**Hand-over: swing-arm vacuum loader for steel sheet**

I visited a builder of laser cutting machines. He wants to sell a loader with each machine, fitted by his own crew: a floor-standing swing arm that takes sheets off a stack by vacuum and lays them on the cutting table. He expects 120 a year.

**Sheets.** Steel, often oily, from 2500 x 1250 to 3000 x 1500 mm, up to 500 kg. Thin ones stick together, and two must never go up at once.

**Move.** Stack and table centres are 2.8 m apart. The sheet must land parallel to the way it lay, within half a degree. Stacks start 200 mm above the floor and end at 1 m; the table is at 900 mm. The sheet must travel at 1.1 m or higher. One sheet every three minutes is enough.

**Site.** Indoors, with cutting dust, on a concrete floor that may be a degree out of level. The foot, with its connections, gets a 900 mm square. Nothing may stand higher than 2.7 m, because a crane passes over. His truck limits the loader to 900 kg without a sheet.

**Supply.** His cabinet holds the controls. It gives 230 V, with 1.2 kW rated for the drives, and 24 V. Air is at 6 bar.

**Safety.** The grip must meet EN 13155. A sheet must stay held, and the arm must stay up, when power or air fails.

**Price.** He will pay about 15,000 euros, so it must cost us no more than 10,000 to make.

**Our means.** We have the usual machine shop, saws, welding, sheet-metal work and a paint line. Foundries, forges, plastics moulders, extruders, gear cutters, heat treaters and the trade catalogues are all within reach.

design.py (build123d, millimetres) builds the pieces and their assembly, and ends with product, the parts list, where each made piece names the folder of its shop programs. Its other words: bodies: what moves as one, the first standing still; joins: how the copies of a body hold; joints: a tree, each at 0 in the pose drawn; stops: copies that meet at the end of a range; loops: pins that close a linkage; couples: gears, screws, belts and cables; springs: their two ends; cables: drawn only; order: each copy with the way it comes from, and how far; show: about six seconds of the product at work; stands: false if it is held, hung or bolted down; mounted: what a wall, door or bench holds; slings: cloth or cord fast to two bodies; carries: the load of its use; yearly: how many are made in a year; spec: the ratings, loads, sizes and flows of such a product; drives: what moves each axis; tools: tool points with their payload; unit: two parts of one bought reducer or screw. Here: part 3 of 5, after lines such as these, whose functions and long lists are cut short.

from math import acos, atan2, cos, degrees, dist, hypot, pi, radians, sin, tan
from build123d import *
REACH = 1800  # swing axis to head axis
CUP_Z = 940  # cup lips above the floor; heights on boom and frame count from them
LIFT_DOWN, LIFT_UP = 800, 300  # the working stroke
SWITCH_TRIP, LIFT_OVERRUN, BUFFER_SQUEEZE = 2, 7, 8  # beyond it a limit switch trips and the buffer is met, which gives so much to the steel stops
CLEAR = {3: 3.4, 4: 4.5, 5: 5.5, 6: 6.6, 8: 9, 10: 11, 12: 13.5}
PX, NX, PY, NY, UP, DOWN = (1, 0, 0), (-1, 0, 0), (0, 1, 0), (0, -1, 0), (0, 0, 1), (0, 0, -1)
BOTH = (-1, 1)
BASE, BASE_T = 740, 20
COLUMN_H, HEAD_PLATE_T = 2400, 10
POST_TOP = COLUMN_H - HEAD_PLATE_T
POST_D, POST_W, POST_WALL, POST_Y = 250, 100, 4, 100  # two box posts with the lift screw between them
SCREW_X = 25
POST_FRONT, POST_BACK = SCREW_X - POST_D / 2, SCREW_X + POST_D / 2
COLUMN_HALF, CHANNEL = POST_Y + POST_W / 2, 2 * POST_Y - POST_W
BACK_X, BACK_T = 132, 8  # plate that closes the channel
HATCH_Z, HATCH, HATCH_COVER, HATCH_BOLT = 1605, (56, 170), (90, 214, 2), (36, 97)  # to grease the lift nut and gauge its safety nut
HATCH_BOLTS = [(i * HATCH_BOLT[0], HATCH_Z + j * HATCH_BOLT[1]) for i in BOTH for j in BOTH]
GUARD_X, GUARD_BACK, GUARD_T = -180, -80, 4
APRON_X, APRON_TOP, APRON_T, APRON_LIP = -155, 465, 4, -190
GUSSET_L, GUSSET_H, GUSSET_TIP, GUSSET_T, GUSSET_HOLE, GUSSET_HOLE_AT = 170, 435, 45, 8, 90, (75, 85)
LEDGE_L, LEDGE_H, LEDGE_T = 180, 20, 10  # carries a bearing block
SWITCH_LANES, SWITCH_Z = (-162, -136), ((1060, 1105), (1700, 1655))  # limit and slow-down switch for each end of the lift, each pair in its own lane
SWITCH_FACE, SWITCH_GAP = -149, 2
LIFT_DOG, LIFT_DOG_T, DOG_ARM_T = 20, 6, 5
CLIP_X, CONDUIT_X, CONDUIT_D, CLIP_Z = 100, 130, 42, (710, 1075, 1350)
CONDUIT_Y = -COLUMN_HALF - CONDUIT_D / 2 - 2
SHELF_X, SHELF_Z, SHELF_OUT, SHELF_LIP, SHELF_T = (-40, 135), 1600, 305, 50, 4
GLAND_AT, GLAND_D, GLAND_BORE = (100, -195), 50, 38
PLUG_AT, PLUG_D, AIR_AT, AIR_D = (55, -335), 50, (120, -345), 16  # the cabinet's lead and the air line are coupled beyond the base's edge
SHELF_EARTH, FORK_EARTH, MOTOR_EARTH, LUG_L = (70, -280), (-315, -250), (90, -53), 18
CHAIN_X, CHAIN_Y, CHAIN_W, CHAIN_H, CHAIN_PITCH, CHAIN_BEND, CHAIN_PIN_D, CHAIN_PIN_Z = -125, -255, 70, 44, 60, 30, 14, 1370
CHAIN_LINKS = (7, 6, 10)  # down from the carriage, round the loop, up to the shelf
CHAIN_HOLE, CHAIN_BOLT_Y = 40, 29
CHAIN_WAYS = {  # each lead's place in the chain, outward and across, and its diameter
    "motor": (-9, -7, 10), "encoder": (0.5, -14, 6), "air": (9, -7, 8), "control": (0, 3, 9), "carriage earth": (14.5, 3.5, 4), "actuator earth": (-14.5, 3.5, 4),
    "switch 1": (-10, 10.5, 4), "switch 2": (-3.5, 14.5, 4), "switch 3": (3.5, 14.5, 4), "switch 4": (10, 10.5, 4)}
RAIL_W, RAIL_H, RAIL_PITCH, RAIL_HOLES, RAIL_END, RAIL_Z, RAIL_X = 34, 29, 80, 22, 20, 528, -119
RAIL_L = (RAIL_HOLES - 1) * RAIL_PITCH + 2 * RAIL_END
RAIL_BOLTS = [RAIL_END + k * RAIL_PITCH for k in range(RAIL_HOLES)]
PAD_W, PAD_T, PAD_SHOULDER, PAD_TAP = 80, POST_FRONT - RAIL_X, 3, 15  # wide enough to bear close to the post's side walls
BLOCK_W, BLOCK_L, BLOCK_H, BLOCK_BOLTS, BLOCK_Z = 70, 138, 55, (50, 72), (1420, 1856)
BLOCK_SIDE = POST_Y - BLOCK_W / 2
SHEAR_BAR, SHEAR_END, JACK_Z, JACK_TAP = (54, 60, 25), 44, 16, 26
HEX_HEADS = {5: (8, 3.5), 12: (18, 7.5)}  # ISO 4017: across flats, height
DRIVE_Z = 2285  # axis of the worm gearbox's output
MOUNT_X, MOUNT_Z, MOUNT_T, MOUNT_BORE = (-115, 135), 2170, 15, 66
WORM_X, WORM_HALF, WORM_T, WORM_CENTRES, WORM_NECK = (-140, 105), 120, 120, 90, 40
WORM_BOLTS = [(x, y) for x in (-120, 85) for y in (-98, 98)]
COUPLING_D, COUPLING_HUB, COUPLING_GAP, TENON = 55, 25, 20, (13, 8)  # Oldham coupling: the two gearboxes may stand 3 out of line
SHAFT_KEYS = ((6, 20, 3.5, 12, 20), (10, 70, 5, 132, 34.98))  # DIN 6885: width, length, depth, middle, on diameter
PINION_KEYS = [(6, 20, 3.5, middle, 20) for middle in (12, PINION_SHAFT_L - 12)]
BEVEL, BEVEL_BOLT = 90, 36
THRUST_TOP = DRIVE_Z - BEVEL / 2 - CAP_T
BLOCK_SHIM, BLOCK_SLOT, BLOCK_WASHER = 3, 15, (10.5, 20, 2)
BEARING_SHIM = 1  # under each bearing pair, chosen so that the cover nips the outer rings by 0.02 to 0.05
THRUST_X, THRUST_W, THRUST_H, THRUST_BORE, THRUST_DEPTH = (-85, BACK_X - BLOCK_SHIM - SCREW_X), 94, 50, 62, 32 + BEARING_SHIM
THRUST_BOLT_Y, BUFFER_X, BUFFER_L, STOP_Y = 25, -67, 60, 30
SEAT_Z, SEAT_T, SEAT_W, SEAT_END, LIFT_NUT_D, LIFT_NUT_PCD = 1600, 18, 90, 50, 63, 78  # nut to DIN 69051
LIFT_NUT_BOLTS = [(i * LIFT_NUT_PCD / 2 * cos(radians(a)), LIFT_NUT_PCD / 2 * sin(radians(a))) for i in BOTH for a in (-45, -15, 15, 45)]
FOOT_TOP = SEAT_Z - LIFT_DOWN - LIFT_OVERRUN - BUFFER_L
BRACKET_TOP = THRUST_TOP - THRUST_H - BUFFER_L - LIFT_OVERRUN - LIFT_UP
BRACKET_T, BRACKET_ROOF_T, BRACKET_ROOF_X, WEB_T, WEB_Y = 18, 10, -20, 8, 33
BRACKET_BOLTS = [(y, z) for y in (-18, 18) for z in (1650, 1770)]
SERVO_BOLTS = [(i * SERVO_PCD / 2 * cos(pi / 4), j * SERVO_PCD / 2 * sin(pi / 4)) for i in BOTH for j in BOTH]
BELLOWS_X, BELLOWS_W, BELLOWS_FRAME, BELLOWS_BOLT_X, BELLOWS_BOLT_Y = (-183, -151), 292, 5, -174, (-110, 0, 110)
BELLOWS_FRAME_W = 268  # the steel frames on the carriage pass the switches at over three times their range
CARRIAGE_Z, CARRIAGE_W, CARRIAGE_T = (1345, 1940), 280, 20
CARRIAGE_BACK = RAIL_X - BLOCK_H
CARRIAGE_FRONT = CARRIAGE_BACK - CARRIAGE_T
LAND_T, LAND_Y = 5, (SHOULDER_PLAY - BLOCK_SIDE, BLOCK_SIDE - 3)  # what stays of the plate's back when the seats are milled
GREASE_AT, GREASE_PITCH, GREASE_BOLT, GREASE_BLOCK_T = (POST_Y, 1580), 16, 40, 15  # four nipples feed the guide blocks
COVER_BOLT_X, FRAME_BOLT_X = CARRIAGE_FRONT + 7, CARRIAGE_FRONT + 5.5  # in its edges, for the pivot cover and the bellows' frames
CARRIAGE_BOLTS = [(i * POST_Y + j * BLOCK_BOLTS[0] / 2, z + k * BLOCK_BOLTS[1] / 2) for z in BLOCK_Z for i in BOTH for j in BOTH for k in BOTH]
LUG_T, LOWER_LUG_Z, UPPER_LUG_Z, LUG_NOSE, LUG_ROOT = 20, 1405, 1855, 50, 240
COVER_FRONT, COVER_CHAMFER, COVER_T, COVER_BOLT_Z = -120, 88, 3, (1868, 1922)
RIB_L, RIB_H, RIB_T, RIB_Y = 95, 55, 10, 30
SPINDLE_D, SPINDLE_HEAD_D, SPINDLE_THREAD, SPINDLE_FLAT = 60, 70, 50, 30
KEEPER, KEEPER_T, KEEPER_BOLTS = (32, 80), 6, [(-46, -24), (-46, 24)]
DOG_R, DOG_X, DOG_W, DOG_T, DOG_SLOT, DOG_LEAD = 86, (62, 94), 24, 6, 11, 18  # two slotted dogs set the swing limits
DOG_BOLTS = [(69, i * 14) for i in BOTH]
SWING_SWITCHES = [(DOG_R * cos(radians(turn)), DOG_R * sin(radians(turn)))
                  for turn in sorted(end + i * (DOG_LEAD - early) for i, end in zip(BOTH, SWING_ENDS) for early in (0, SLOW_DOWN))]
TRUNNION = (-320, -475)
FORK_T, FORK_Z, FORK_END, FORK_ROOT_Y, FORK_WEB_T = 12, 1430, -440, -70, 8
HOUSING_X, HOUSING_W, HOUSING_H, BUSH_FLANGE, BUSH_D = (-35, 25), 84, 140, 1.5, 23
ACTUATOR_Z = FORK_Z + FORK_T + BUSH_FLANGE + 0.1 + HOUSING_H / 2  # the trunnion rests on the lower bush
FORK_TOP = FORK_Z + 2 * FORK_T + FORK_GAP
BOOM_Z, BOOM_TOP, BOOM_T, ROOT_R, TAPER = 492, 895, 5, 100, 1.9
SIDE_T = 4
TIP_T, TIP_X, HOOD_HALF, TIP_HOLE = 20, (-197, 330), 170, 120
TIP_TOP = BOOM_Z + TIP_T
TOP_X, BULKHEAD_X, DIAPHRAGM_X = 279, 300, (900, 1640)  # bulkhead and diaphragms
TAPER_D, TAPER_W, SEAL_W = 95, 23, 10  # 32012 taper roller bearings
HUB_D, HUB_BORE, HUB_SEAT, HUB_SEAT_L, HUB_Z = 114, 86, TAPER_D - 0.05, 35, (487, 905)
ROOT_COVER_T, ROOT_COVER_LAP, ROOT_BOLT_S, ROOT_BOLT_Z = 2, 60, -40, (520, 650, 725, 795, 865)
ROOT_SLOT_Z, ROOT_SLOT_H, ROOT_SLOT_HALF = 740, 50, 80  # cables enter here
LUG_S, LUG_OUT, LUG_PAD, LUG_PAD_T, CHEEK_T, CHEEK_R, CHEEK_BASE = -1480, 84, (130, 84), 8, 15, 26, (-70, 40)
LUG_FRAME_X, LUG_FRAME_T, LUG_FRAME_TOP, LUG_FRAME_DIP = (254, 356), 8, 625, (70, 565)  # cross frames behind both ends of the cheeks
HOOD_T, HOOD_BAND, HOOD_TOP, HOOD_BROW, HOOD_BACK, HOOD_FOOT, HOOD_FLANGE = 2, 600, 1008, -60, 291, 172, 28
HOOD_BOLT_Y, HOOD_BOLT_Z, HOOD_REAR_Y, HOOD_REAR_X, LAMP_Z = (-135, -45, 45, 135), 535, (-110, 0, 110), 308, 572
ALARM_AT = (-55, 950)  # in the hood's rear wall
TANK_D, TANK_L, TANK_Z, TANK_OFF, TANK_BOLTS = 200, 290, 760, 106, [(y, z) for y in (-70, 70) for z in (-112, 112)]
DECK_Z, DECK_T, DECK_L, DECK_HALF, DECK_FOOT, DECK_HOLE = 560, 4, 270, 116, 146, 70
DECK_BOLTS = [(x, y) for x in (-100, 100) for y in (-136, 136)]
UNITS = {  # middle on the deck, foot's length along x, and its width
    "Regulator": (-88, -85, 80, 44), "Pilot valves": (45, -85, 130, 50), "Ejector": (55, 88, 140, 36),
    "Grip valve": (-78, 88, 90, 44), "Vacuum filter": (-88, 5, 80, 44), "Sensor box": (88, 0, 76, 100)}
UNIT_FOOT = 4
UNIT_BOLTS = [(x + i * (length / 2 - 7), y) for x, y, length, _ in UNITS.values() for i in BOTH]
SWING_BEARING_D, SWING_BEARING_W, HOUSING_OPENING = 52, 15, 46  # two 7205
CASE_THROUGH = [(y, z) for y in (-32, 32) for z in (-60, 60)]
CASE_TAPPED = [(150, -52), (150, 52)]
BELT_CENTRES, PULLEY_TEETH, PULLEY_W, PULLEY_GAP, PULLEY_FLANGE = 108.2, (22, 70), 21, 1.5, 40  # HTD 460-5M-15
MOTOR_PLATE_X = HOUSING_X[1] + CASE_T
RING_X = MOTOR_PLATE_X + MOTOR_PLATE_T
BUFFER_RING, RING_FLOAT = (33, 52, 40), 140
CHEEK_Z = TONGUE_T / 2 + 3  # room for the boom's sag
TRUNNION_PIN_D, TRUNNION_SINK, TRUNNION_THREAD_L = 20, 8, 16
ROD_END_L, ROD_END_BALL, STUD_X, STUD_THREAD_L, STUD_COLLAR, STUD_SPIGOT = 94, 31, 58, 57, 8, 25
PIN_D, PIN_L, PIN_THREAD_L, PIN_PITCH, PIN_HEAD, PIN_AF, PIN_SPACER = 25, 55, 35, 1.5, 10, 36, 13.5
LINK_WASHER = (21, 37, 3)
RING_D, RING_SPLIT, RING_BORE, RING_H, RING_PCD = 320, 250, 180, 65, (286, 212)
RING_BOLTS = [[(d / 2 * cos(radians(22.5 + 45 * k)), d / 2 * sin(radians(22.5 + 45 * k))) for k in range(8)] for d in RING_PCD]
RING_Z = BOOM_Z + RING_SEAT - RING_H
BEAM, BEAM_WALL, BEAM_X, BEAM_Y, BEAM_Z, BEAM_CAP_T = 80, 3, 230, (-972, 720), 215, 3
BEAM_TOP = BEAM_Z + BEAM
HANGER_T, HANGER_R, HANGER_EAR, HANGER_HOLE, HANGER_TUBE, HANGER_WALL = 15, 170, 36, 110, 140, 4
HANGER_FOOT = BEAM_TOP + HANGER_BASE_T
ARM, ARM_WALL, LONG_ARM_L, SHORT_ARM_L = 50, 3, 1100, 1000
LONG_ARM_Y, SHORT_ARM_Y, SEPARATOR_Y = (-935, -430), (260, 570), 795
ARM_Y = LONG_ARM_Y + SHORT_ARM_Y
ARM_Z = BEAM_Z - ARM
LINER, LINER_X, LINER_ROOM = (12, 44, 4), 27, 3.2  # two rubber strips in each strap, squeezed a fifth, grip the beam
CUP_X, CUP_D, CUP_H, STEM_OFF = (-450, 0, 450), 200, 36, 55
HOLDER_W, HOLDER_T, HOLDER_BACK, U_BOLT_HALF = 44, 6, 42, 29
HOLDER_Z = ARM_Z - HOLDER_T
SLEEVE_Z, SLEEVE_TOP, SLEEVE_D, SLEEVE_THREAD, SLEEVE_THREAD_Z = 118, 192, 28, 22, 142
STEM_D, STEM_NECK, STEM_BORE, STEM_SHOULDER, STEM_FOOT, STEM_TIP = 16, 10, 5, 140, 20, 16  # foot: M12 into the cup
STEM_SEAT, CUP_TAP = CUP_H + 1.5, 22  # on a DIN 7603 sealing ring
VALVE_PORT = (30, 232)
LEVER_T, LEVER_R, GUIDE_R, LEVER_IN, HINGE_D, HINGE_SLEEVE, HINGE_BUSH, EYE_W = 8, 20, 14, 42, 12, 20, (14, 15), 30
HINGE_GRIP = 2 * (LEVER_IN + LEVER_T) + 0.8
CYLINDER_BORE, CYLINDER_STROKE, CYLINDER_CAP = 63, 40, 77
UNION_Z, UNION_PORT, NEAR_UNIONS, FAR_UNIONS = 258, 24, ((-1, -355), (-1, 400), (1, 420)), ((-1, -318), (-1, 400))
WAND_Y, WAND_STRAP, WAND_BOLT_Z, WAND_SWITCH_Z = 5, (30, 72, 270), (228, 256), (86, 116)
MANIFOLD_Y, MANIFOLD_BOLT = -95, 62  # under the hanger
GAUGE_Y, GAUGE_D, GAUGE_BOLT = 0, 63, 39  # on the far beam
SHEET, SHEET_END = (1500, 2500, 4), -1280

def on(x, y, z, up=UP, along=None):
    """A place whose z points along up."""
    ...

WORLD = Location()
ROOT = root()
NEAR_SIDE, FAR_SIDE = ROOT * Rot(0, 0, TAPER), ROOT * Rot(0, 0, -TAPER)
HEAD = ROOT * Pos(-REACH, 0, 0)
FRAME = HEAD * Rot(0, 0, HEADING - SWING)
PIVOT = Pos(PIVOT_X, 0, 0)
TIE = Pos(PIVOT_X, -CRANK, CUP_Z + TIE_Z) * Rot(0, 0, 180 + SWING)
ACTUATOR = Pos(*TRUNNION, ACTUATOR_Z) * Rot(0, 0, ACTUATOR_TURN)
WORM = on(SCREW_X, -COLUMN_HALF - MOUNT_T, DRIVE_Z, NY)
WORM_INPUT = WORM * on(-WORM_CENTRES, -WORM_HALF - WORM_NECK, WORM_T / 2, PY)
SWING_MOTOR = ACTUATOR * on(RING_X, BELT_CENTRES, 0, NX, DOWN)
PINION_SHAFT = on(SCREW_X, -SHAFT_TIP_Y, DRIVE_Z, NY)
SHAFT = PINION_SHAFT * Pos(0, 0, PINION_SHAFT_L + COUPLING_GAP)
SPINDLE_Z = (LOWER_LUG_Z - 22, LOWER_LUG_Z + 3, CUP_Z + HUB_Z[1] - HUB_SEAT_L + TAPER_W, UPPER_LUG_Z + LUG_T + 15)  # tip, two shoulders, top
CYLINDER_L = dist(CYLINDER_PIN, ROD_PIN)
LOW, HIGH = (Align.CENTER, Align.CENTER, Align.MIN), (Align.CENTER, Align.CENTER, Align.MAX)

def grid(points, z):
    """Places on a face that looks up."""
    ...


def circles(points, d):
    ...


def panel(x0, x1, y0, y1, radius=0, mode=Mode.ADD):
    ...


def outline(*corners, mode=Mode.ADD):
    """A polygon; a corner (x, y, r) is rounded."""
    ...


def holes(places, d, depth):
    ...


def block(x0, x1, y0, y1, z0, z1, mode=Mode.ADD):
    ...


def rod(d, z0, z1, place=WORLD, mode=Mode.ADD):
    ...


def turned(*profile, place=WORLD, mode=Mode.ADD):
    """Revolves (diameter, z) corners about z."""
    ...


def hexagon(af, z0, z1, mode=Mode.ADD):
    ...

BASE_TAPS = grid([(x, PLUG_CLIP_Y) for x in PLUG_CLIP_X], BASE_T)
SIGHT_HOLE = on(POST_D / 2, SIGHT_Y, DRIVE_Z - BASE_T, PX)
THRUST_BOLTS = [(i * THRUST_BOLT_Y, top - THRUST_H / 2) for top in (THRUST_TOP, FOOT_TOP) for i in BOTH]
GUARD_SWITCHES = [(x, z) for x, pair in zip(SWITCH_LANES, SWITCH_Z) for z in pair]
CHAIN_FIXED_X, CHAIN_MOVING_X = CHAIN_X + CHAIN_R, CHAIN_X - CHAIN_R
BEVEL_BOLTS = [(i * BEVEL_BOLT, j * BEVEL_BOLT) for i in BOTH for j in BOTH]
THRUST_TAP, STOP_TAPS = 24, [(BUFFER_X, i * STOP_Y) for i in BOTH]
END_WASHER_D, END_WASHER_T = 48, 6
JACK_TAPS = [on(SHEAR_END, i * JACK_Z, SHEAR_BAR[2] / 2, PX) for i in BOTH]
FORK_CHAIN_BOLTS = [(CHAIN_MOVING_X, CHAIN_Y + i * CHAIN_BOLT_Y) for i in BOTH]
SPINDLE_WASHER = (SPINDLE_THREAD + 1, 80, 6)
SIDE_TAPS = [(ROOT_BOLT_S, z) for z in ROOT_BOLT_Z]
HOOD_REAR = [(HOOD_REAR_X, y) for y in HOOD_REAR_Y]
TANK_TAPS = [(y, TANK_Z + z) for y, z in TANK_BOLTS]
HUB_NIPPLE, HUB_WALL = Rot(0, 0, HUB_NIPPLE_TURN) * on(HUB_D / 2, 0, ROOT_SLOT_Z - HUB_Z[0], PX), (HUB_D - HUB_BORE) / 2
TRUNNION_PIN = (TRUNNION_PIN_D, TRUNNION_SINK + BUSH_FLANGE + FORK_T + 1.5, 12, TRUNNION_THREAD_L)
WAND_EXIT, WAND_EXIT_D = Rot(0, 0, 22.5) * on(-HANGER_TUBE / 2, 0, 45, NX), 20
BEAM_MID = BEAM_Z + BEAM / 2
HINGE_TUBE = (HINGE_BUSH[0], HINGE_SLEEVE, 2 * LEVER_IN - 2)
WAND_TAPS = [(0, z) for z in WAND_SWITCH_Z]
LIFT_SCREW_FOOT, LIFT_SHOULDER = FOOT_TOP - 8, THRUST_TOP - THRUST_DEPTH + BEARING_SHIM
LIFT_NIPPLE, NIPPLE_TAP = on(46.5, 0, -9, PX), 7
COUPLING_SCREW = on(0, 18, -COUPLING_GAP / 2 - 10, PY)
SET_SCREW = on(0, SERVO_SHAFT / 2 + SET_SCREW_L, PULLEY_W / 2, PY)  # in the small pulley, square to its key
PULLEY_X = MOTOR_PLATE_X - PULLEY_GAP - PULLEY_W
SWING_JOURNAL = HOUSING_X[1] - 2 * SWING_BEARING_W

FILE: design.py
def make_foot_inner_ring():
    with BuildPart() as piece:
        turned((30, 0), (46, 0), (46, 4), (54, 8), (46, 12), (46, 16), (30, 16))
    return piece.part


def make_taper_cup():
    """32012; the back of the cup lies at z = 0."""
    with BuildPart() as piece:
        turned((82, 0), (TAPER_D, 0), (TAPER_D, 17.5), (92, 17.5))
    return piece.part


def make_taper_cone():
    with BuildPart() as piece:
        turned((SPINDLE_D, 0), (70, 0), (82.5, 1), (91.9, 17.45), (76, TAPER_W - 2), (76, TAPER_W), (SPINDLE_D, TAPER_W))
    return piece.part


RING_NIPPLE = Rot(0, 0, 45) * on(RING_D / 2, 0, 30, PX)


def make_slewing_outer():
    with BuildPart() as piece:
        turned((RING_SPLIT, 0), (RING_D - 1, 0), (RING_D, 0.5), (RING_D, RING_H - 9.5), (RING_D - 3, RING_H - 8), (RING_SPLIT, RING_H - 8), (RING_SPLIT, 40), (RING_SPLIT + 20, 30), (RING_SPLIT, 20))
        holes([on(x, y, 0, DOWN) for x, y in RING_BOLTS[0]], 12, 26)
        holes([RING_NIPPLE], 6, NIPPLE_TAP)
    return piece.part


def make_slewing_inner():
    split = RING_SPLIT - 0.1
    with BuildPart() as piece:
        turned((RING_BORE, 8), (split, 8), (split, 20), (split + 20, 30), (split, 40), (split, RING_H - 0.5), (split - 1, RING_H), (RING_BORE, RING_H))
        holes(grid(RING_BOLTS[1], RING_H), 12, 26)
    return piece.part


def make_rod_end():
    """Female, 25 bore, M24 x 2; the shank lies along +x."""
    with BuildPart() as piece:
        rod(60, -11, 11)
        turned((0, 22), (22, 22), (35, 38), (35, 76), (42, 80), (42, ROD_END_L), (0, ROD_END_L), place=on(0, 0, 0, PX))
        Sphere(21.45, mode=Mode.SUBTRACT)
        holes([on(ROD_END_L, 0, 0, PX)], 24, 48)
    return piece.part


def make_rod_end_ball():
    with BuildPart() as piece:
        Sphere(21.4)
        Box(50, 50, ROD_END_BALL, mode=Mode.INTERSECT)
        Cylinder(PIN_D / 2, 50, mode=Mode.SUBTRACT)
    return piece.part


# ---------------------------------------------------------------- Bought pieces: covers, wiring and air
UPPER_BELLOWS, LOWER_BELLOWS = POST_TOP - CARRIAGE_Z[1], CARRIAGE_Z[0] - APRON_TOP


def make_bellows(length, pleats):
    """From the carriage's edge at z = 0 to the fixed end."""
    low, high = BELLOWS_FRAME - 1, length - BELLOWS_FRAME + 1
    fold = [(BELLOWS_X[1] - 2 if k % 2 == 0 else BELLOWS_X[0], low + (high - low) * k / (2 * pleats)) for k in range(2 * pleats + 1)]
    with BuildPart() as piece:
        with BuildSketch(Plane.XZ):
            outline(*fold, *[(x + 2, z) for x, z in fold[::-1]])
            panel(GUARD_X - 6, BELLOWS_X[1], length - BELLOWS_FRAME, length)
        extrude(amount=BELLOWS_W / 2, both=True)
        block(CARRIAGE_FRONT, BELLOWS_X[1], -BELLOWS_FRAME_W / 2, BELLOWS_FRAME_W / 2, 0, BELLOWS_FRAME)
        holes(grid([(FRAME_BOLT_X, y) for y in BELLOWS_BOLT_Y], BELLOWS_FRAME), CLEAR[5], BELLOWS_FRAME)
        holes(grid([(BELLOWS_BOLT_X, y) for y in BELLOWS_BOLT_Y], length), 5, BELLOWS_FRAME)
    return piece.part


# A link lies along x: its outer cheeks take the pins of the link before, its inner cheeks carry its own.
CHAIN_INNER, CHAIN_OUTER = (CHAIN_W / 2 - 6, CHAIN_W / 2 - 3.2), (CHAIN_W / 2 - 3, CHAIN_W / 2)
CHAIN_FOOT, CHAIN_TAP = 16, 14
CHAIN_MOVING_END = FORK_Z - CHAIN_PIN_Z
CHAIN_FIXED_END = SHELF_Z - SHELF_T - CHAIN_PIN_Z - (CHAIN_LINKS[2] - CHAIN_LINKS[0]) * CHAIN_PITCH


def chain_cheeks(x, root, faces, bore):
    for z in (faces[0], -faces[1]):
        with BuildSketch(Plane.XY.offset(z)) as cheek:
            panel(x, root, -CHAIN_H / 2, CHAIN_H / 2)
            with Locations((x, 0)):
                Circle(CHAIN_H / 2)
                Circle(bore / 2, mode=Mode.SUBTRACT)
        extrude(cheek.sketch, faces[1] - faces[0], UP)


def make_chain_link():
    near, far = CHAIN_PITCH / 2 - 6, CHAIN_PITCH / 2 + 6
    with BuildPart() as piece:
        block(near, far, -CHAIN_H / 2, CHAIN_H / 2, -CHAIN_W / 2, CHAIN_W / 2)
        block(near, far, 4 - CHAIN_H / 2, CHAIN_H / 2 - 4, -CHAIN_INNER[0], CHAIN_INNER[0], Mode.SUBTRACT)
        chain_cheeks(0, near, CHAIN_OUTER, CHAIN_PIN_D + 0.2)
        chain_cheeks(CHAIN_PITCH, far, CHAIN_INNER, CHAIN_PIN_D)
    return piece.part


def make_chain_pin():
    with BuildPart() as piece:
        turned((0, CHAIN_INNER[0]), (CHAIN_PIN_D, CHAIN_INNER[0]), (CHAIN_PIN_D, CHAIN_W / 2 + 0.5), (CHAIN_PIN_D - 2, CHAIN_W / 2 + 1.5), (0, CHAIN_W / 2 + 1.5))
    return piece.part


def chain_taps(length):
    return [on(length, 0, i * CHAIN_BOLT_Y, PX) for i in BOTH]


def make_chain_end(length, faces, bore):
    """Its foot lies at length along x from the pins."""
    with BuildPart() as piece:
        block(length - CHAIN_FOOT, length, -CHAIN_H / 2, CHAIN_H / 2, -CHAIN_W / 2, CHAIN_W / 2)
        chain_cheeks(0, length - CHAIN_FOOT, faces, bore)
        holes([on(length, 0, 0, PX)], CHAIN_HOLE, CHAIN_FOOT)
        holes(chain_taps(length), 6, CHAIN_TAP)
    return piece.part


def make_proximity_switch():
    """M12 x 1; it senses at z = 0."""
    with BuildPart() as piece:
        turned((0, 0), (12, 0), (12, 42), (9, 42), (7, 50), (0, 50))
    return piece.part


def make_clip(d, reach, play=0.0):
    """A P-clip; what it holds lies along y, at reach from its screw."""
    with BuildPart() as piece:
        with BuildSketch(Plane.XZ):
            panel(-6, reach, 0, 2)
            with Locations((reach, d / 2 + 2)):
                Circle(d / 2 + 1.9)
                Circle(d / 2 + play, mode=Mode.SUBTRACT)
        extrude(amount=7, both=True)
        holes([Pos(0, 0, 2)], CLEAR[4], 2)
    return piece.part


def make_earth_lug():
    """Its barrel lies along +x."""
    with BuildPart() as piece:
        with BuildSketch():
            Circle(6)
            panel(0, LUG_L, -2, 2)
            circles([(0, 0)], 6.4)
        extrude(amount=1)
        rod(5.6, 8, LUG_L, on(0, 0, 3, PX))
    return piece.part


def make_cable_clamp():
    """It sits in a plate whose top is at z = 0, and grips each lead."""
    with BuildPart() as piece:
        turned((0, -FORK_T), (CHAIN_HOLE - 1, -FORK_T), (CHAIN_HOLE + 0.4, 1 - FORK_T), (CHAIN_HOLE + 0.4, 0), (CHAIN_HOLE + 6, 0), (CHAIN_HOLE + 6, 3), (0, 3))
        for x, y, d in CHAIN_WAYS.values():
            holes([Pos(x, y, 3)], d, FORK_T + 3)
    return piece.part


def make_strap_liner():
    with BuildPart() as piece:
        Box(*LINER, align=LOW)
    return piece.part


def make_edge_trim():
    """It sits on an edge at z = 0."""
    inner, outer = ROOT_R, ROOT_R + ROOT_COVER_T
    with BuildPart() as piece:
        with BuildSketch(Plane.XZ.rotated((0, 0, 1 - ROOT_SLOT_HALF))):
            outline((inner - 2, -7), (inner, -7), (inner, 0), (outer, 0), (outer, -7), (outer + 2, -7), (outer + 2, 3, 2), (inner - 2, 3, 2))
        revolve(axis=Axis.Z, revolution_arc=2 * ROOT_SLOT_HALF - 2)
    return piece.part


def make_conduit_gland():
    with BuildPart() as piece:
        turned((GLAND_BORE, 14), (GLAND_D, 14), (GLAND_D, 0), (GLAND_D + 8, 0), (GLAND_D + 8, -26), (GLAND_D + 2, -34), (CONDUIT_D + 0.4, -34), (CONDUIT_D + 0.4, -10), (GLAND_BORE, -10))
    return piece.part


def make_grommet():
    with BuildPart() as piece:
        turned((6.4, 2.5), (WAND_EXIT_D + 4, 2.5), (WAND_EXIT_D + 6, 0), (WAND_EXIT_D, 0), (WAND_EXIT_D, -5.3), (WAND_EXIT_D + 6, -5.3), (WAND_EXIT_D + 2, -8), (6.4, -8))
    return piece.part


def make_plug():
    """The conduit enters at z = 0."""
    with BuildPart() as piece:
        turned((0, 0), (PLUG_D - 4, 0), (PLUG_D, 6), (PLUG_D, 40), (PLUG_D + 2, 40), (PLUG_D + 2, 62), (PLUG_D - 4, 62), (PLUG_D - 4, 50), (0, 50))
    return piece.part


def make_air_coupling():
    """The tube enters at z = 0."""
    with BuildPart() as piece:
        turned((6, 0), (AIR_D - 2, 0), (AIR_D, 2), (AIR_D, 28), (12, 28), (12, 36), (9, 37), (9, 40), (12, 41), (10, 48), (6, 48))
    return piece.part


def make_lamp():
    with BuildPart() as piece:
        turned((0, -40), (20, -40), (22, -38), (22, 0), (36, 0), (36, 26), (30, 34), (0, 34))
    return piece.part


ALARM_L = 45


def make_vacuum_alarm():
    """Its sounder looks through the wall at z = 0."""
    with BuildPart() as piece:
        block(-36, 36, -28, 28, -ALARM_L, 0)
        rod(22, 0, 14)
        ports(12, -ALARM_L - 12, -ALARM_L, (-15, 0), (15, 0))
        holes([Pos(0, 0, 14)], 8, 10)
    return piece.part


GAUGE_PORT = on(0, -GAUGE_D / 2 - 14, 14, NY)

def make_vacuum_gauge():
    with BuildPart() as piece:
        with BuildSketch():
            SlotCenterToCenter(2 * GAUGE_BOLT, 14)
            circles([(i * GAUGE_BOLT, 0) for i in BOTH], CLEAR[3])
        extrude(amount=3)
        turned((0, 0), (GAUGE_D, 0), (GAUGE_D, 22), (GAUGE_D + 4, 22), (GAUGE_D + 4, 30), (GAUGE_D - 5, 30), (GAUGE_D - 5, 27), (0, 27))
        rod(12, -18, 0, GAUGE_PORT)
        with PolarLocations(GAUGE_D / 2 - 7, 11, -45, 297):
            block(-3, 3, -0.4, 0.4, 26.7, 27, Mode.SUBTRACT)
        with Locations(Rot(0, 0, 63)):
            block(-6, 21, -1, 1, 27, 28)
    return piece.part


def make_reservoir():
    """It lies along y; its feet face +x."""
    with BuildPart() as piece:
        with Locations(on(0, 0, 0, PY)):
            Cylinder(TANK_D / 2, TANK_L)
        fillet(piece.edges().filter_by(GeomType.CIRCLE), 40)
        for y in {y for y, _ in TANK_BOLTS}:
            block(TANK_OFF - 3, TANK_OFF, y - 14, y + 14, -122, 122)
            block(TANK_OFF - 40, TANK_OFF, y - 2, y + 2, -60, 60)
        rod(TANK_D - 6, 38 - TANK_L / 2, TANK_L / 2 - 38, on(0, 0, 0, PY), Mode.SUBTRACT)
        holes([on(TANK_OFF, y, z, PX) for y, z in TANK_BOLTS], CLEAR[5], 3)
        for y in (-30, 30, 70):
            rod(20, TANK_D / 2 - 2, TANK_D / 2 + 20, on(0, y, 0, NX))
    return piece.part


def foot(name):
    _, _, length, width = UNITS[name]
    block(-length / 2, length / 2, -width / 2, width / 2, 0, UNIT_FOOT)
    holes(grid([(i * (length / 2 - 7), 0) for i in BOTH], UNIT_FOOT), CLEAR[4], UNIT_FOOT)


def ports(d, z0, z1, *points):
    for x, y in points:
        rod(d, z0, z1, Pos(x, y, 0))


def make_regulator():
    with BuildPart() as piece:
        foot("Regulator")
        turned((0, 0), (38, 0), (38, 50), (0, 50))
        block(-24, 24, -20, 20, 50, 82)
        rod(22, 82, 112)
        rod(34, 0, 32, on(0, 0, 66, NY))
        ports(12, 82, 94, (-18, 0), (18, 0))
    return piece.part


def make_pilot_valves():
    with BuildPart() as piece:
        foot("Pilot valves")
        block(-48, 48, -25, 25, 0, 22)
        for x in (-12, 12, 36):
            block(x - 9, x + 9, -25, 25, 22, 52)
            ports(11, 52, 62, (x, -14), (x, 14))
        ports(14, 22, 62, (-36, 15))
        ports(12, 22, 62, (-36, -17), (-36, -2))
    return piece.part


def make_ejector():
    with BuildPart() as piece:
        foot("Ejector")
        block(-52, 52, -16, 16, 0, 44)
        ports(16, 44, 58, (-38, 0), (-8, 0))
        rod(28, 44, 84, Pos(30, 0, 0))
    return piece.part


def make_grip_valve():
    with BuildPart() as piece:
        foot("Grip valve")
        block(-30, 30, -20, 20, 0, 48)
        ports(18, 48, 62, (-18, 6), (18, 6))
        ports(10, 48, 62, (-8, -13), (8, -13))
    return piece.part


def make_vacuum_filter():
    with BuildPart() as piece:
        foot("Vacuum filter")
        rod(44, 0, 50)
        block(-26, 26, -22, 22, 50, 72)
        ports(18, 72, 84, (-15, 8), (15, 8))
        block(-12, 12, -22, -4, 72, 96)  # vacuum switch
    return piece.part


SENSOR_PORTS, TRUNK_PORT = [(x, y) for x in (-11, 11) for y in (-38, -16, 6)], (0, 34)


def make_sensor_box():
    with BuildPart() as piece:
        foot("Sensor box")
        block(-23, 23, -50, 50, 0, 22)
        ports(14, 22, 40, *SENSOR_PORTS)
        ports(26, 22, 40, TRUNK_PORT)
    return piece.part


MANIFOLD_X = (-44, -22, 0, 22, 44)


def make_manifold():
    """It hangs below z = 0; the outlets point down, the inlet toward +y and the gauge's port toward -y."""
    with BuildPart() as piece:
        block(-72, 72, -15, 15, -30, 0)
        ports(15, -42, -30, *[(x, 0) for x in MANIFOLD_X])
        rod(20, 0, 28, on(0, 0, -16, PY))
        rod(12, 0, 26, on(MANIFOLD_X[3], 0, -16, NY))
        holes(grid([(i * MANIFOLD_BOLT, 0) for i in BOTH], 0), CLEAR[6], 30)
        rod(12, -55, 55, on(0, 0, -16, PX), Mode.SUBTRACT)
        rod(9, 0, 28, on(0, 0, -16, PY), Mode.SUBTRACT)
        holes(grid([(x, 0) for x in MANIFOLD_X], -16), 6, 26)
    return piece.part


def make_cross_union():
    with BuildPart() as piece:
        rod(20, 0, 16)
        for up in (PX, PY):
            rod(15, -UNION_PORT, UNION_PORT, on(0, 0, 8, up))
        holes([Pos(0, 0, 16)], CLEAR[3], 16)
    return piece.part


VALVE_Z = SLEEVE_TOP + 5


def make_cup_valve():
    """Its port points along +x."""
    reach, z = VALVE_PORT[0], VALVE_PORT[1] - VALVE_Z
    with BuildPart() as piece:
        hexagon(15, 0, 14)
        rod(17, 14, z + 8)
        rod(15, 0, reach, on(0, 0, z, PX))
        block(-18, 8, -4, 4, z + 8, z + 13)
        rod(STEM_NECK, 0, 13, mode=Mode.SUBTRACT)
        rod(STEM_BORE, 0, z + 3, mode=Mode.SUBTRACT)
        rod(6, 0, reach, on(0, 0, z, PX), Mode.SUBTRACT)
    return piece.part


def make_cup():
    with BuildPart() as piece:
        turned((CUP_D - 14, 0), (CUP_D, 0), (CUP_D, 2), (150, 9), (132, 10), (132, 13), (142, 14), (142, 22), (136, 25), (70, 25), (70, 20), (120, 20), (120, 14), (70, 14), (70, 10), (122, 6), (148, 5))
    return piece.part


def make_cup_plate():
    with BuildPart() as piece:
        turned((STEM_BORE, 10), (70, 10), (70, 14), (120, 14), (120, 20), (70, 20), (70, CUP_H - 4), (62, CUP_H), (12, CUP_H), (12, CUP_H - CUP_TAP), (STEM_BORE, CUP_H - CUP_TAP))
    return piece.part


CYLINDER_Z, CYLINDER_END, CYLINDER_PORTS = (26, 120), 20, (36, 110)
PISTON_Z, PISTON_L = CYLINDER_Z[1] - CYLINDER_END + 2, 18  # the piston's face, with the rod out


def make_cylinder_barrel():
    """It lies along z from its rear eye; a throttle stands on its rear cap."""
    (back, front), half = CYLINDER_Z, CYLINDER_CAP / 2
    with BuildPart() as piece:
        for z in (back, front - CYLINDER_END):
            with BuildSketch(Plane.XY.offset(z)):
                RectangleRounded(CYLINDER_CAP, CYLINDER_CAP, 6)
            extrude(amount=CYLINDER_END)
        rod(CYLINDER_BORE + 6, back, front)
        rod(26, -EYE_W / 2, EYE_W / 2, on(0, 0, 0, PX))
        block(-EYE_W / 2, EYE_W / 2, -13, 13, 0, back)
        for z in CYLINDER_PORTS:
            rod(13, 0, half + 14, on(0, 0, z, PX))
        turned((0, 0), (14, 0), (14, half + 14), (9, half + 14), (9, half + 36), (0, half + 36), place=on(0, 0, CYLINDER_PORTS[0], NY))
        rod(HINGE_D, -EYE_W, EYE_W, on(0, 0, 0, PX), Mode.SUBTRACT)
        rod(CYLINDER_BORE, PISTON_Z - PISTON_L - CYLINDER_STROKE, PISTON_Z, mode=Mode.SUBTRACT)
        rod(20.06, PISTON_Z, front, mode=Mode.SUBTRACT)
    return piece.part


def make_cylinder_rod():
    with BuildPart() as piece:
        rod(CYLINDER_BORE - 0.06, PISTON_Z - PISTON_L, PISTON_Z)
        rod(20, PISTON_Z, CYLINDER_L - 8)
        rod(28, -EYE_W / 2, EYE_W / 2, on(0, 0, CYLINDER_L, PX))
        rod(HINGE_D, -EYE_W, EYE_W, on(0, 0, CYLINDER_L, PX), Mode.SUBTRACT)
    return piece.part


WAND_TOP = WAND_SWITCH_Z[1] + 16


def make_wand_switch():
    low = WAND_SWITCH_Z[0] - 16
    with BuildPart() as piece:
        block(-14, 14, low, WAND_TOP, 0, 24)
        rod(14, 0, 14, on(0, WAND_TOP, 12, PY))
        rod(14, 0, 14, on(0, low, 12, NY))
        rod(5, 0, 66, Pos(0, low - 10, 12) * Rot(0, 0, -30) * on(0, 0, 0, NY))
        holes(grid(WAND_TAPS, 24), CLEAR[4], 24)
    return piece.part


def make_sheet():
    with BuildPart() as piece:
        Box(*SHEET, align=HIGH)
    return piece.part


# ---------------------------------------------------------------- Where the copies stand, body by body
SCREW = Pos(SCREW_X, 0, 0)
ALONG = ACTUATOR * on(0, 0, 0, PX)  # z along the swing screw
LUG = NEAR_SIDE * Pos(LUG_S, -ROOT_R - LUG_OUT, ACTUATOR_Z - CUP_Z)
TIE_ENDS = [TIE, TIE * Pos(REACH, 0, 0) * Rot(0, 0, 180)]
TAPER_SEATS = [ROOT * on(0, 0, HUB_Z[0] + HUB_SEAT_L, DOWN), ROOT * Pos(0, 0, HUB_Z[1] - HUB_SEAT_L)]
THRUST_SEATS = [SCREW * Pos(0, 0, LIFT_SHOULDER + 16 * k) for k in range(2)]
FOOT_SEAT = SCREW * Pos(0, 0, LIFT_SCREW_FOOT - 16)
SWING_SEATS = [ALONG * Pos(0, 0, SWING_JOURNAL + SWING_BEARING_W * k) for k in range(2)]
SMALL_PULLEY = ACTUATOR * on(PULLEY_X, BELT_CENTRES, 0, PX, DOWN)
RAILS = [on(RAIL_X, -POST_Y, RAIL_Z, NX, UP), on(RAIL_X, POST_Y, RAIL_Z + RAIL_L, NX, DOWN)]  # on both, y points inward
COUPLING = SHAFT * Pos(0, 0, -COUPLING_GAP / 2)
COUPLING_HUBS = [COUPLING, COUPLING * Rot(180, 0, 0)]
LIFT_DOG_Z = (SWITCH_Z[0][0] + LIFT_DOWN + SWITCH_TRIP + LIFT_DOG / 2, SWITCH_Z[1][0] - LIFT_UP - SWITCH_TRIP - LIFT_DOG / 2)
DOG_ARM_Y = SWITCH_FACE + SWITCH_GAP + LIFT_DOG_T
BELLOWS = [Pos(0, 0, CARRIAGE_Z[1]), on(0, 0, CARRIAGE_Z[0], DOWN)]
CLIPS = [on(CLIP_X, -COLUMN_HALF, z, NY) for z in CLIP_Z]
PLUG, AIR_COUPLING = (on(x, y, BASE_T + d / 2 + 2, NY) for (x, y), d in ((PLUG_AT, PLUG_D), (AIR_AT, AIR_D)))
BASE_CLIPS = [BASE_TAPS[0], BASE_TAPS[1] * Rot(0, 0, 180)]
CONDUIT = [PLUG * Rot(180, 0, 0), *[Pos(*point) for point in (
    (70, -190, 190), (95, -180, 470), (CONDUIT_X, CONDUIT_Y, CLIP_Z[0] - 20), (CONDUIT_X, CONDUIT_Y, CLIP_Z[2] + 20), (*GLAND_AT, SHELF_Z - 45), (*GLAND_AT, SHELF_Z - SHELF_T - 10))]]
EARTHS = [Pos(*SHELF_EARTH, SHELF_Z) * Rot(0, 0, 90), Pos(*FORK_EARTH, FORK_Z + FORK_T), ALONG * Pos(*MOTOR_EARTH, RING_X) * Rot(0, 0, -90)]
BLOCK_FACES = [SCREW * on(0, 0, THRUST_TOP - THRUST_H, DOWN), SCREW * Pos(0, 0, FOOT_TOP)]  # the bearing blocks' faces toward the nut
STOPS = [face * Pos(x, y, 0) for face in BLOCK_FACES for x, y in STOP_TAPS]
SHEAR_BARS = [on(CARRIAGE_BACK + LAND_T, 0, z, PX) for z in BLOCK_Z]
JACKS = [bar * tap for bar in SHEAR_BARS for tap in JACK_TAPS]
GREASE_BLOCK = on(CARRIAGE_FRONT, *GREASE_AT, NX)
LINK_SEATS = [TIE * on(0, 0, -ROD_END_BALL / 2, DOWN), LUG * on(0, 0, -CHEEK_Z - CHEEK_T, DOWN), TIE_ENDS[1] * on(0, 0, -ROD_END_BALL / 2 - PIN_SPACER - HANGER_T, DOWN)]
ALARM = HEAD * on(HOOD_BACK - HOOD_T, *ALARM_AT, PX)
GAUGE = FRAME * on(BEAM_X + BEAM / 2, GAUGE_Y, BEAM_MID, PX)
GROMMET = FRAME * Pos(0, 0, HANGER_FOOT) * WAND_EXIT
MANIFOLD = FRAME * Pos(0, MANIFOLD_Y, BEAM_TOP)
UNIONS = [FRAME * on(side * BEAM_X + i * BEAM / 2, y, UNION_Z, (i, 0, 0)) for side, unions in zip(BOTH, (NEAR_UNIONS, FAR_UNIONS)) for i, y in unions]
WAND = FRAME * on(-BEAM_X - BEAM / 2, WAND_Y, 0, NX, NY)
STEM_AT = [(x, y - STEM_OFF) for y in ARM_Y for x in CUP_X] + [(x, SEPARATOR_Y + STEM_OFF) for x in CUP_X]
VALVE_TURN = [60, 0, 90, 30, 180, 90, 0, 180, 150, 0, 180, 180, -90, -90, -90]
STEMS = [FRAME * Pos(x, y, 0) * Rot(0, 0, turn) for (x, y), turn in zip(STEM_AT, VALVE_TURN)]
FIXED_CUPS = len(ARM_Y) * len(CUP_X)
GUIDES = {"near guide": -1, "far guide": 1}


def chain_bends(lift=0):
    """How far each link is turned from the one before; the loop rolls on by half the lift."""
    first = CHAIN_LINKS[0] + lift / 2 / CHAIN_PITCH
    turned_by = [min(180, max(0, CHAIN_BEND * (k + 0.5 - first))) for k in range(-1, sum(CHAIN_LINKS))]
    return [b - a for a, b in zip(turned_by, turned_by[1:])]


CHAIN = [on(CHAIN_MOVING_X, CHAIN_Y, CHAIN_PIN_Z, NY, DOWN)]  # the links, and last the fixed end
for bend in chain_bends():
    CHAIN[-1] *= Rot(0, 0, bend)
    CHAIN.append(CHAIN[-1] * Pos(CHAIN_PITCH, 0, 0))


def chain_pins(place):
    return [place, place * Rot(180, 0, 0)]


def key_place(width, length, depth, middle, d):
    return on(d / 2 - depth, 0, middle, PX, UP)


def servo_screws(flange):
    return [flange * on(x, y, -8, DOWN) for x, y in SERVO_BOLTS]


def link_nut(k):
    return {"Link washer": [LINK_SEATS[k]], "Link nut": [LINK_SEATS[k] * Pos(0, 0, LINK_WASHER[2])]}


def hinge_pins(*pins):
    """Pin and clip, for each side of the frame and place."""
    return {"Hinge pin": [FRAME * on(side * BEAM_X - HINGE_GRIP / 2, *at, NX) for side, at in pins],
            "Hinge clip": [FRAME * on(side * BEAM_X + HINGE_GRIP / 2, *at, PX) for side, at in pins]}


def hinge_sleeves(*pins):
    """On each side of the frame, a sleeve with its two bushes at each place."""
    middles, half = [FRAME * Pos(side * BEAM_X, *at) for side in BOTH for at in pins], HINGE_TUBE[2] / 2
    return {"Hinge sleeve": [middle * on(-half, 0, 0, PX) for middle in middles],
            "Hinge bush": [middle * on(i * (half - HINGE_BUSH[1]), 0, 0, (i, 0, 0)) for middle in middles for i in BOTH]}


def astride(side):
    """A lever or link on each side of a beam."""
    return [FRAME * on(side * BEAM_X + x, 0, 0, PX) for x in (-LEVER_IN - LEVER_T, LEVER_IN)]


def eye_spacers(at):
    return [FRAME * on(-BEAM_X + i * (EYE_W / 2 + 0.1), *at, (i, 0, 0)) for i in BOTH]


def holders(rows, stems, flipped):
    """Plate, U-bolt and sleeve for each cup; on the separator the plate lies on top of the arm."""
    arms = [FRAME * Pos(x, y, 0) * Rot(0, 0, 180 * flipped) for y in rows for x in CUP_X]
    return {
        "Cup holder": [arm * Pos(0, 0, HOLDER_Z) for arm in arms],
        "U-bolt": [arm * (on(0, 0, HOLDER_Z - ARM, DOWN) if flipped else Pos(0, 0, BEAM_Z)) for arm in arms],
        "U-bolt nut": [arm * (Pos(0, i * U_BOLT_HALF, ARM_Z) if flipped else on(0, i * U_BOLT_HALF, HOLDER_Z, DOWN)) for arm in arms for i in BOTH],
        "Stem sleeve": stems,
        "Sleeve nut": [stem * on(0, 0, HOLDER_Z, DOWN) for stem in stems],
        "Stem spring": [stem * Pos(0, 0, STEM_SHOULDER) for stem in stems],
        "Tube plug": [FRAME * on(i * (LONG_ARM_L if y in LONG_ARM_Y else SHORT_ARM_L) / 2, y, (HOLDER_Z if flipped else BEAM_Z) - ARM / 2, (i, 0, 0)) for y in rows for i in BOTH]}


LAYOUT = {
    "column": {
        "Base plate": [WORLD],
        "Gusset": [Pos(x, i * y, BASE_T) * Rot(0, 0, i * turn) * on(0, GUSSET_T / 2, 0, NY) for x, y, turn in (
            (APRON_X, COLUMN_HALF, 180), (APRON_X + 6, COLUMN_HALF + GUARD_T, 90), (POST_BACK - 15, COLUMN_HALF, 90), (POST_BACK, COLUMN_HALF - 15, 0)) for i in BOTH],
        "Near post": [Pos(SCREW_X, -POST_Y, BASE_T)],
        "Far post": [Pos(SCREW_X, POST_Y, BASE_T)],
        "Sight plug": [Pos(SCREW_X, -POST_Y, BASE_T) * SIGHT_HOLE],
        "Back plate": [on(BACK_X, 0, 0, PX)],
        "Hatch cover": [on(BACK_X + BACK_T, 0, 0, PX)],
        "Hatch screw": [on(BACK_X + BACK_T + HATCH_COVER[2], y, z, PX) for y, z in HATCH_BOLTS],
        "Ledge": [on(BACK_X - 8 - LEDGE_L / 2, i * CHANNEL / 2, top - THRUST_H, (0, -i, 0), (i, 0, 0)) for i in BOTH for top in (FOOT_TOP, THRUST_TOP)],
        "Head plate": [Pos(0, 0, POST_TOP)],
        "Near guard": [on(0, -COLUMN_HALF, 0, NY)],
        "Far guard": [on(0, COLUMN_HALF + GUARD_T, 0, NY)],
        "Apron": [on(0, 0, 0, NY)],
        "Rail pad": [rail * Pos(0, 0, -PAD_T) for rail in RAILS],
        "Gearbox pad": [WORM * Pos(0, 0, -MOUNT_T)],
        "Chain shelf": [on(0, 0, 0, PX)],
        "Rail": RAILS,
        "Rail screw": [rail * Pos(x, 0, RAIL_H - 12) for rail in RAILS for x in RAIL_BOLTS],
        "Bearing block": [SCREW * Pos(0, 0, top) for top in (THRUST_TOP, FOOT_TOP)],
        "Block shim": [on(BACK_X - BLOCK_SHIM, 0, top - THRUST_H / 2, PX) for top in (THRUST_TOP, FOOT_TOP)],
        "Block washer": [on(BACK_X + BACK_T, y, z, PX) for y, z in THRUST_BOLTS],
        "Bearing block screw": [on(BACK_X + BACK_T + BLOCK_WASHER[2], y, z, PX) for y, z in THRUST_BOLTS],
        "Buffer": [face * Pos(BUFFER_X, 0, 0) for face in BLOCK_FACES],
        "Stop screw": [stop * Pos(0, 0, BUFFER_L - BUFFER_SQUEEZE - HEX_HEADS[12][1]) for stop in STOPS],
        "Jam nut": STOPS,
        "Thrust shim": [THRUST_SEATS[0] * Pos(0, 0, -BEARING_SHIM)],
        "Thrust outer ring": THRUST_SEATS,
        "Foot outer ring": [FOOT_SEAT],
        "Bearing cap": [SCREW * Pos(0, 0, THRUST_TOP)],
        "Bevel case": [SCREW * Pos(0, 0, DRIVE_Z)],
        "Bevel screw": [SCREW * Pos(x, y, DRIVE_Z + BEVEL / 2) for x, y in BEVEL_BOLTS],
        "Worm case": [WORM],
        "Worm screw": [WORM * Pos(x, y, WORM_T - 4) for x, y in WORM_BOLTS],
        "Lift motor": [WORM_INPUT],
        "Lift motor screw": servo_screws(WORM_INPUT),
        "Lift switch": [on(x, SWITCH_FACE, z, NY) for x, z in GUARD_SWITCHES],
        "Lift switch nut": [on(x, -COLUMN_HALF - GUARD_T, z, NY) for x, z in GUARD_SWITCHES],
        "Conduit clip": CLIPS,
        "Plug clip": BASE_CLIPS[:1],
        "Air clip": BASE_CLIPS[1:],
        "Clip screw": [clip * Pos(0, 0, 2) for clip in CLIPS + BASE_CLIPS],
        "Conduit gland": [Pos(*GLAND_AT, SHELF_Z - SHELF_T)],
        "Gland nut": [Pos(*GLAND_AT, SHELF_Z)],
        "Plug": [PLUG],
        "Air coupling": [AIR_COUPLING],
        "Earth lug": EARTHS[:1],
        "Earth screw": [EARTHS[0] * Pos(0, 0, 1)],
        "Earth nut": [on(*SHELF_EARTH, SHELF_Z - SHELF_T, DOWN)],
        "Fixed chain end": CHAIN[-1:],
        "Shelf screw": [Pos(CHAIN_FIXED_X, CHAIN_Y + i * CHAIN_BOLT_Y, SHELF_Z) for i in BOTH],
        "Cable clamp": [Pos(CHAIN_FIXED_X, CHAIN_Y, SHELF_Z)],
        "Upper bellows": BELLOWS[:1],
        "Lower bellows": BELLOWS[1:],
        "Bellows screw": [Pos(BELLOWS_BOLT_X, y, COLUMN_H) for y in BELLOWS_BOLT_Y],
        "Apron screw": [on(BELLOWS_BOLT_X, y, APRON_TOP - APRON_T, DOWN) for y in BELLOWS_BOLT_Y]},
    "lift screw": {
        "Lift screw": [SCREW],
        "Thrust inner ring": THRUST_SEATS,
        "Foot inner ring": [FOOT_SEAT],
        "Lift locknut": [SCREW * Pos(0, 0, THRUST_TOP)],
        "Small key": [SCREW * key_place(6, 20, 3.5, DRIVE_Z - 30, 20)],
        "Bevel wheel": [SCREW * on(0, 0, DRIVE_Z, DOWN)]},
    "drive shaft": {
        "Drive shaft": [SHAFT],
        "Pinion shaft": [PINION_SHAFT],
        "Small key": [SHAFT * key_place(*SHAFT_KEYS[0]), *[PINION_SHAFT * key_place(*seat) for seat in PINION_KEYS]],
        "Coupling hub": COUPLING_HUBS,
        "Coupling spider": [COUPLING],
        "Coupling screw": [hub * COUPLING_SCREW for hub in COUPLING_HUBS],
        "Large key": [SHAFT * key_place(*SHAFT_KEYS[1])],
        "Bevel pinion": [SCREW * on(0, 0, DRIVE_Z, NY)],
        "Worm wheel": [WORM],
        "End washer": [WORM * Pos(0, 0, WORM_T + 2)],
        "End screw": [WORM * Pos(0, 0, WORM_T + 2 + END_WASHER_T)]},
    "lift rotor": {"Lift rotor": [WORM_INPUT], "Worm": [WORM_INPUT]},
    "carriage": {
        "Carriage plate": [on(CARRIAGE_FRONT, 0, 0, PX)],
        "Guide block": [on(RAIL_X, i * POST_Y, z, NX, UP) for z in BLOCK_Z for i in BOTH],
        "Guide block screw": [on(CARRIAGE_FRONT, y, z, NX) for y, z in CARRIAGE_BOLTS],
        "Shear bar": SHEAR_BARS,
        "Jack screw": [jack * Pos(0, 0, BLOCK_SIDE - SHEAR_END - HEX_HEADS[12][1]) for jack in JACKS],
        "Jam nut": JACKS,
        "Grease block": [GREASE_BLOCK],
        "Grease block screw": [GREASE_BLOCK * Pos(0, i * GREASE_BOLT, GREASE_BLOCK_T) for i in BOTH],
        "Dog arm": [on(0, DOG_ARM_Y + DOG_ARM_T, z, NY) for z in LIFT_DOG_Z],
        "Lift dog": [on(x, DOG_ARM_Y, z, NY) for x, z in zip(SWITCH_LANES, LIFT_DOG_Z)],
        "Cable clamp": [Pos(CHAIN_MOVING_X, CHAIN_Y, z) for z in (FORK_Z + FORK_T, FORK_TOP)],
        "Earth lug": EARTHS[1:2],
        "Earth screw": [EARTHS[1] * Pos(0, 0, 1)],
        "Nut flange": [on(CARRIAGE_BACK, 0, 0, PX)],
        "Nut seat": [SCREW * Pos(0, 0, SEAT_Z)],
        "Nut web": [on(0, y, SEAT_Z + SEAT_T, NY) for y in (-WEB_Y, WEB_Y + WEB_T)],
        "Nut roof": [Pos(0, 0, BRACKET_TOP - BRACKET_ROOF_T)],
        "Bracket screw": [on(CARRIAGE_FRONT, y, z, NX) for y, z in BRACKET_BOLTS],
        "Lift nut": [SCREW * Pos(0, 0, SEAT_Z)],
        "Lift nut screw": [SCREW * on(x, y, SEAT_Z - 18, DOWN) for x, y in LIFT_NUT_BOLTS],
        "Grease nipple": [SCREW * Pos(0, 0, SEAT_Z) * LIFT_NIPPLE],
        "Upper lug": [PIVOT * Pos(0, 0, UPPER_LUG_Z)],
        "Lower lug": [PIVOT * Pos(0, 0, LOWER_LUG_Z)],
        "Lug rib": [on(CARRIAGE_FRONT, i * RIB_Y, z, up, NX) for z, up in ((LOWER_LUG_Z, NY), (UPPER_LUG_Z + LUG_T, PY)) for i in BOTH],
        "Fork plate": [Pos(0, 0, z) for z in (FORK_Z, FORK_TOP - FORK_T)],
        "Fork web": [on(CARRIAGE_FRONT, 0, 0, PX)],
        "Trunnion bush": [Pos(*TRUNNION, FORK_Z + FORK_T), on(*TRUNNION, FORK_TOP - FORK_T, DOWN)],
        "Moving chain end": [CHAIN[0] * Rot(0, 0, 180)],
        "Chain pin": chain_pins(CHAIN[0]),
        "Fork screw": [Pos(x, y, FORK_Z + FORK_T) for x, y in FORK_CHAIN_BOLTS],
        "Cover skirt": [PIVOT * Pos(0, 0, UPPER_LUG_Z)],
        "Cover lid": [PIVOT * Pos(0, 0, CARRIAGE_Z[1])],
        "Cover screw": [on(COVER_BOLT_X, i * (CARRIAGE_W / 2 + COVER_T), z, (0, i, 0)) for i in BOTH for z in COVER_BOLT_Z],
        "Bellows screw": [end * Pos(FRAME_BOLT_X, y, BELLOWS_FRAME) for end in BELLOWS for y in BELLOWS_BOLT_Y],
        "Spindle": [PIVOT * Pos(0, 0, SPINDLE_Z[0])],
        "Spindle spacer": [PIVOT * Pos(0, 0, LOWER_LUG_Z + LUG_T)],
        "Spindle washer": [PIVOT * on(0, 0, LOWER_LUG_Z, DOWN)],
        "Spindle nut": [PIVOT * on(0, 0, LOWER_LUG_Z - SPINDLE_WASHER[2], DOWN)],
        "Keeper": [PIVOT * Pos(0, 0, UPPER_LUG_Z + LUG_T)],
        "Keeper screw": [PIVOT * Pos(x, y, UPPER_LUG_Z + LUG_T + KEEPER_T) for x, y in KEEPER_BOLTS],
        "Taper cone": TAPER_SEATS,
        "Swing switch": [PIVOT * Pos(x, y, CUP_Z + BOOM_TOP + DOG_T + SWITCH_GAP) for x, y in SWING_SWITCHES],
        "Swing switch nut": [PIVOT * Pos(x, y, UPPER_LUG_Z + LUG_T) for x, y in SWING_SWITCHES],
        "Link pin": [TIE * Pos(0, 0, ROD_END_BALL / 2 + PIN_SPACER + FORK_T)],
        "Link spacer": [TIE * Pos(0, 0, ROD_END_BALL / 2)],
        **link_nut(0),
        "Rod end ball": TIE_ENDS[:1]},

    "boom": {
        "Boom side": [NEAR_SIDE * on(0, SIDE_T - ROOT_R, 0, NY), FAR_SIDE * on(0, ROOT_R, 0, NY)],
        "Boom top": [HEAD * Pos(0, 0, BOOM_TOP - BOOM_T)],
        "Boom bottom": [HEAD * Pos(0, 0, BOOM_Z)],
        "Tip plate": [HEAD * Pos(0, 0, BOOM_Z)],
        "Bulkhead": [HEAD * on(BULKHEAD_X, 0, 0, PX)],
        "Front lug frame": [HEAD * on(LUG_FRAME_X[0], 0, 0, PX)],
        "Rear lug frame": [HEAD * on(LUG_FRAME_X[1], 0, 0, PX)],
        "Middle diaphragm": [HEAD * on(DIAPHRAGM_X[0], 0, 0, PX)],
        "Root diaphragm": [HEAD * on(DIAPHRAGM_X[1], 0, 0, PX)],
        "Hub": [ROOT * Pos(0, 0, HUB_Z[0])],
        "Grease nipple": [ROOT * Pos(0, 0, HUB_Z[0]) * HUB_NIPPLE],
        "Taper cup": TAPER_SEATS,
        "Hub seal": [seat * Pos(0, 0, TAPER_W + 1) for seat in TAPER_SEATS],
        "Hub web": [NEAR_SIDE * on(0, 0, 0, NX, NY), FAR_SIDE * on(-BOOM_T, 0, 0, PX)],
        "Swing dog": [ROOT * Pos(0, y, BOOM_TOP) for _, y in DOG_BOLTS],
        "Dog washer": [ROOT * Pos(x, y, BOOM_TOP + DOG_T) for x, y in DOG_BOLTS],
        "Dog bolt": [ROOT * Pos(x, y, BOOM_TOP + DOG_T + 1) for x, y in DOG_BOLTS],
        "Edge trim": [ROOT * on(0, 0, ROOT_SLOT_Z + i * ROOT_SLOT_H / 2, (0, 0, -i)) for i in BOTH],
        "Root cover": [ROOT * Pos(0, 0, BOOM_Z)],
        "Root cover screw": [side * on(s, i * (ROOT_R + ROOT_COVER_T), z, (0, i, 0)) for i, side in zip(BOTH, (NEAR_SIDE, FAR_SIDE)) for s, z in SIDE_TAPS],
        "Lug pad": [LUG * on(sum(CHEEK_BASE) / 2, LUG_OUT, 0, NY)],
        "Lug cheek": [LUG * Pos(0, 0, z) for z in (-CHEEK_Z - CHEEK_T, CHEEK_Z)],
        "Link pin": [LUG * Pos(0, 0, CHEEK_Z + CHEEK_T)],
        "Lug sleeve": [LUG * Pos(0, 0, -CHEEK_Z)],
        **link_nut(1),
        "Hood bar": [HEAD * on(TIP_X[0] + HOOD_T, 0, TIP_TOP, PX)],
        "Hood wrap": [HEAD * on(0, 0, 0, NY)],
        "Hood side": [HEAD * on(0, y, 0, NY) for y in (HOOD_T - HOOD_HALF, HOOD_HALF)],
        "Hood front screw": [HEAD * on(TIP_X[0], y, HOOD_BOLT_Z, NX) for y in HOOD_BOLT_Y],
        "Hood rear screw": [HEAD * Pos(x, y, BOOM_TOP + HOOD_T) for x, y in HOOD_REAR],
        "Lamp": [HEAD * on(TIP_X[0], 0, LAMP_Z, NX)],
        "Vacuum alarm": [ALARM],
        "Lamp nut": [HEAD * on(TIP_X[0] + HOOD_T, 0, LAMP_Z, PX), ALARM * Pos(0, 0, HOOD_T)],
        "Reservoir": [HEAD * Pos(BULKHEAD_X - TANK_OFF, 0, TANK_Z)],
        "Reservoir screw": [HEAD * on(BULKHEAD_X - 3, y, z, NX) for y, z in TANK_TAPS],
        "Valve deck": [HEAD * on(0, 0, 0, PX)],
        "Deck screw": [HEAD * Pos(x, y, TIP_TOP + DECK_T) for x, y in DECK_BOLTS],
        **{name: [HEAD * Pos(x, y, DECK_Z)] for name, (x, y, _, _) in UNITS.items()},
        "Unit screw": [HEAD * Pos(x, y, DECK_Z + UNIT_FOOT) for x, y in UNIT_BOLTS],
        "Slewing inner ring": [HEAD * Pos(0, 0, RING_Z)],
        "Inner ring screw": [HEAD * Pos(x, y, TIP_TOP) for x, y in RING_BOLTS[1]]},
    "trunnion": {
        "Trunnion": [ALONG * Pos(0, 0, HOUSING_X[1])],
        "Trunnion pin": [ACTUATOR * on(0, 0, i * (HOUSING_H / 2 - TRUNNION_SINK + TRUNNION_PIN[1]), (0, 0, i)) for i in BOTH],
        "Swing shim": [SWING_SEATS[0] * Pos(0, 0, -BEARING_SHIM)],
        "Swing outer ring": SWING_SEATS,
        "Belt case": [ALONG * Pos(0, 0, HOUSING_X[1])],
        "Motor plate": [ALONG * Pos(0, 0, MOTOR_PLATE_X)],
        "Case washer": [ALONG * Pos(y, z, RING_X) for y, z in CASE_THROUGH + CASE_TAPPED],
        "Long case screw": [ALONG * Pos(y, z, RING_X + 1.6) for y, z in CASE_THROUGH],
        "Short case screw": [ALONG * Pos(y, z, RING_X + 1.6) for y, z in CASE_TAPPED],
        "Earth lug": EARTHS[2:],
        "Short earth screw": [EARTHS[2] * Pos(0, 0, 1)],
        "Swing motor": [SWING_MOTOR],
        "Swing motor screw": servo_screws(SWING_MOTOR),
        "Belt": [ALONG * Pos(0, 0, PULLEY_X + 3)]},
    "buffer ring": {"Buffer ring": [ALONG * Pos(0, 0, RING_X + RING_FLOAT)]},
    "swing rotor": {"Swing rotor": [SWING_MOTOR], "Small pulley": [SMALL_PULLEY], "Set screw": [SMALL_PULLEY * SET_SCREW]},
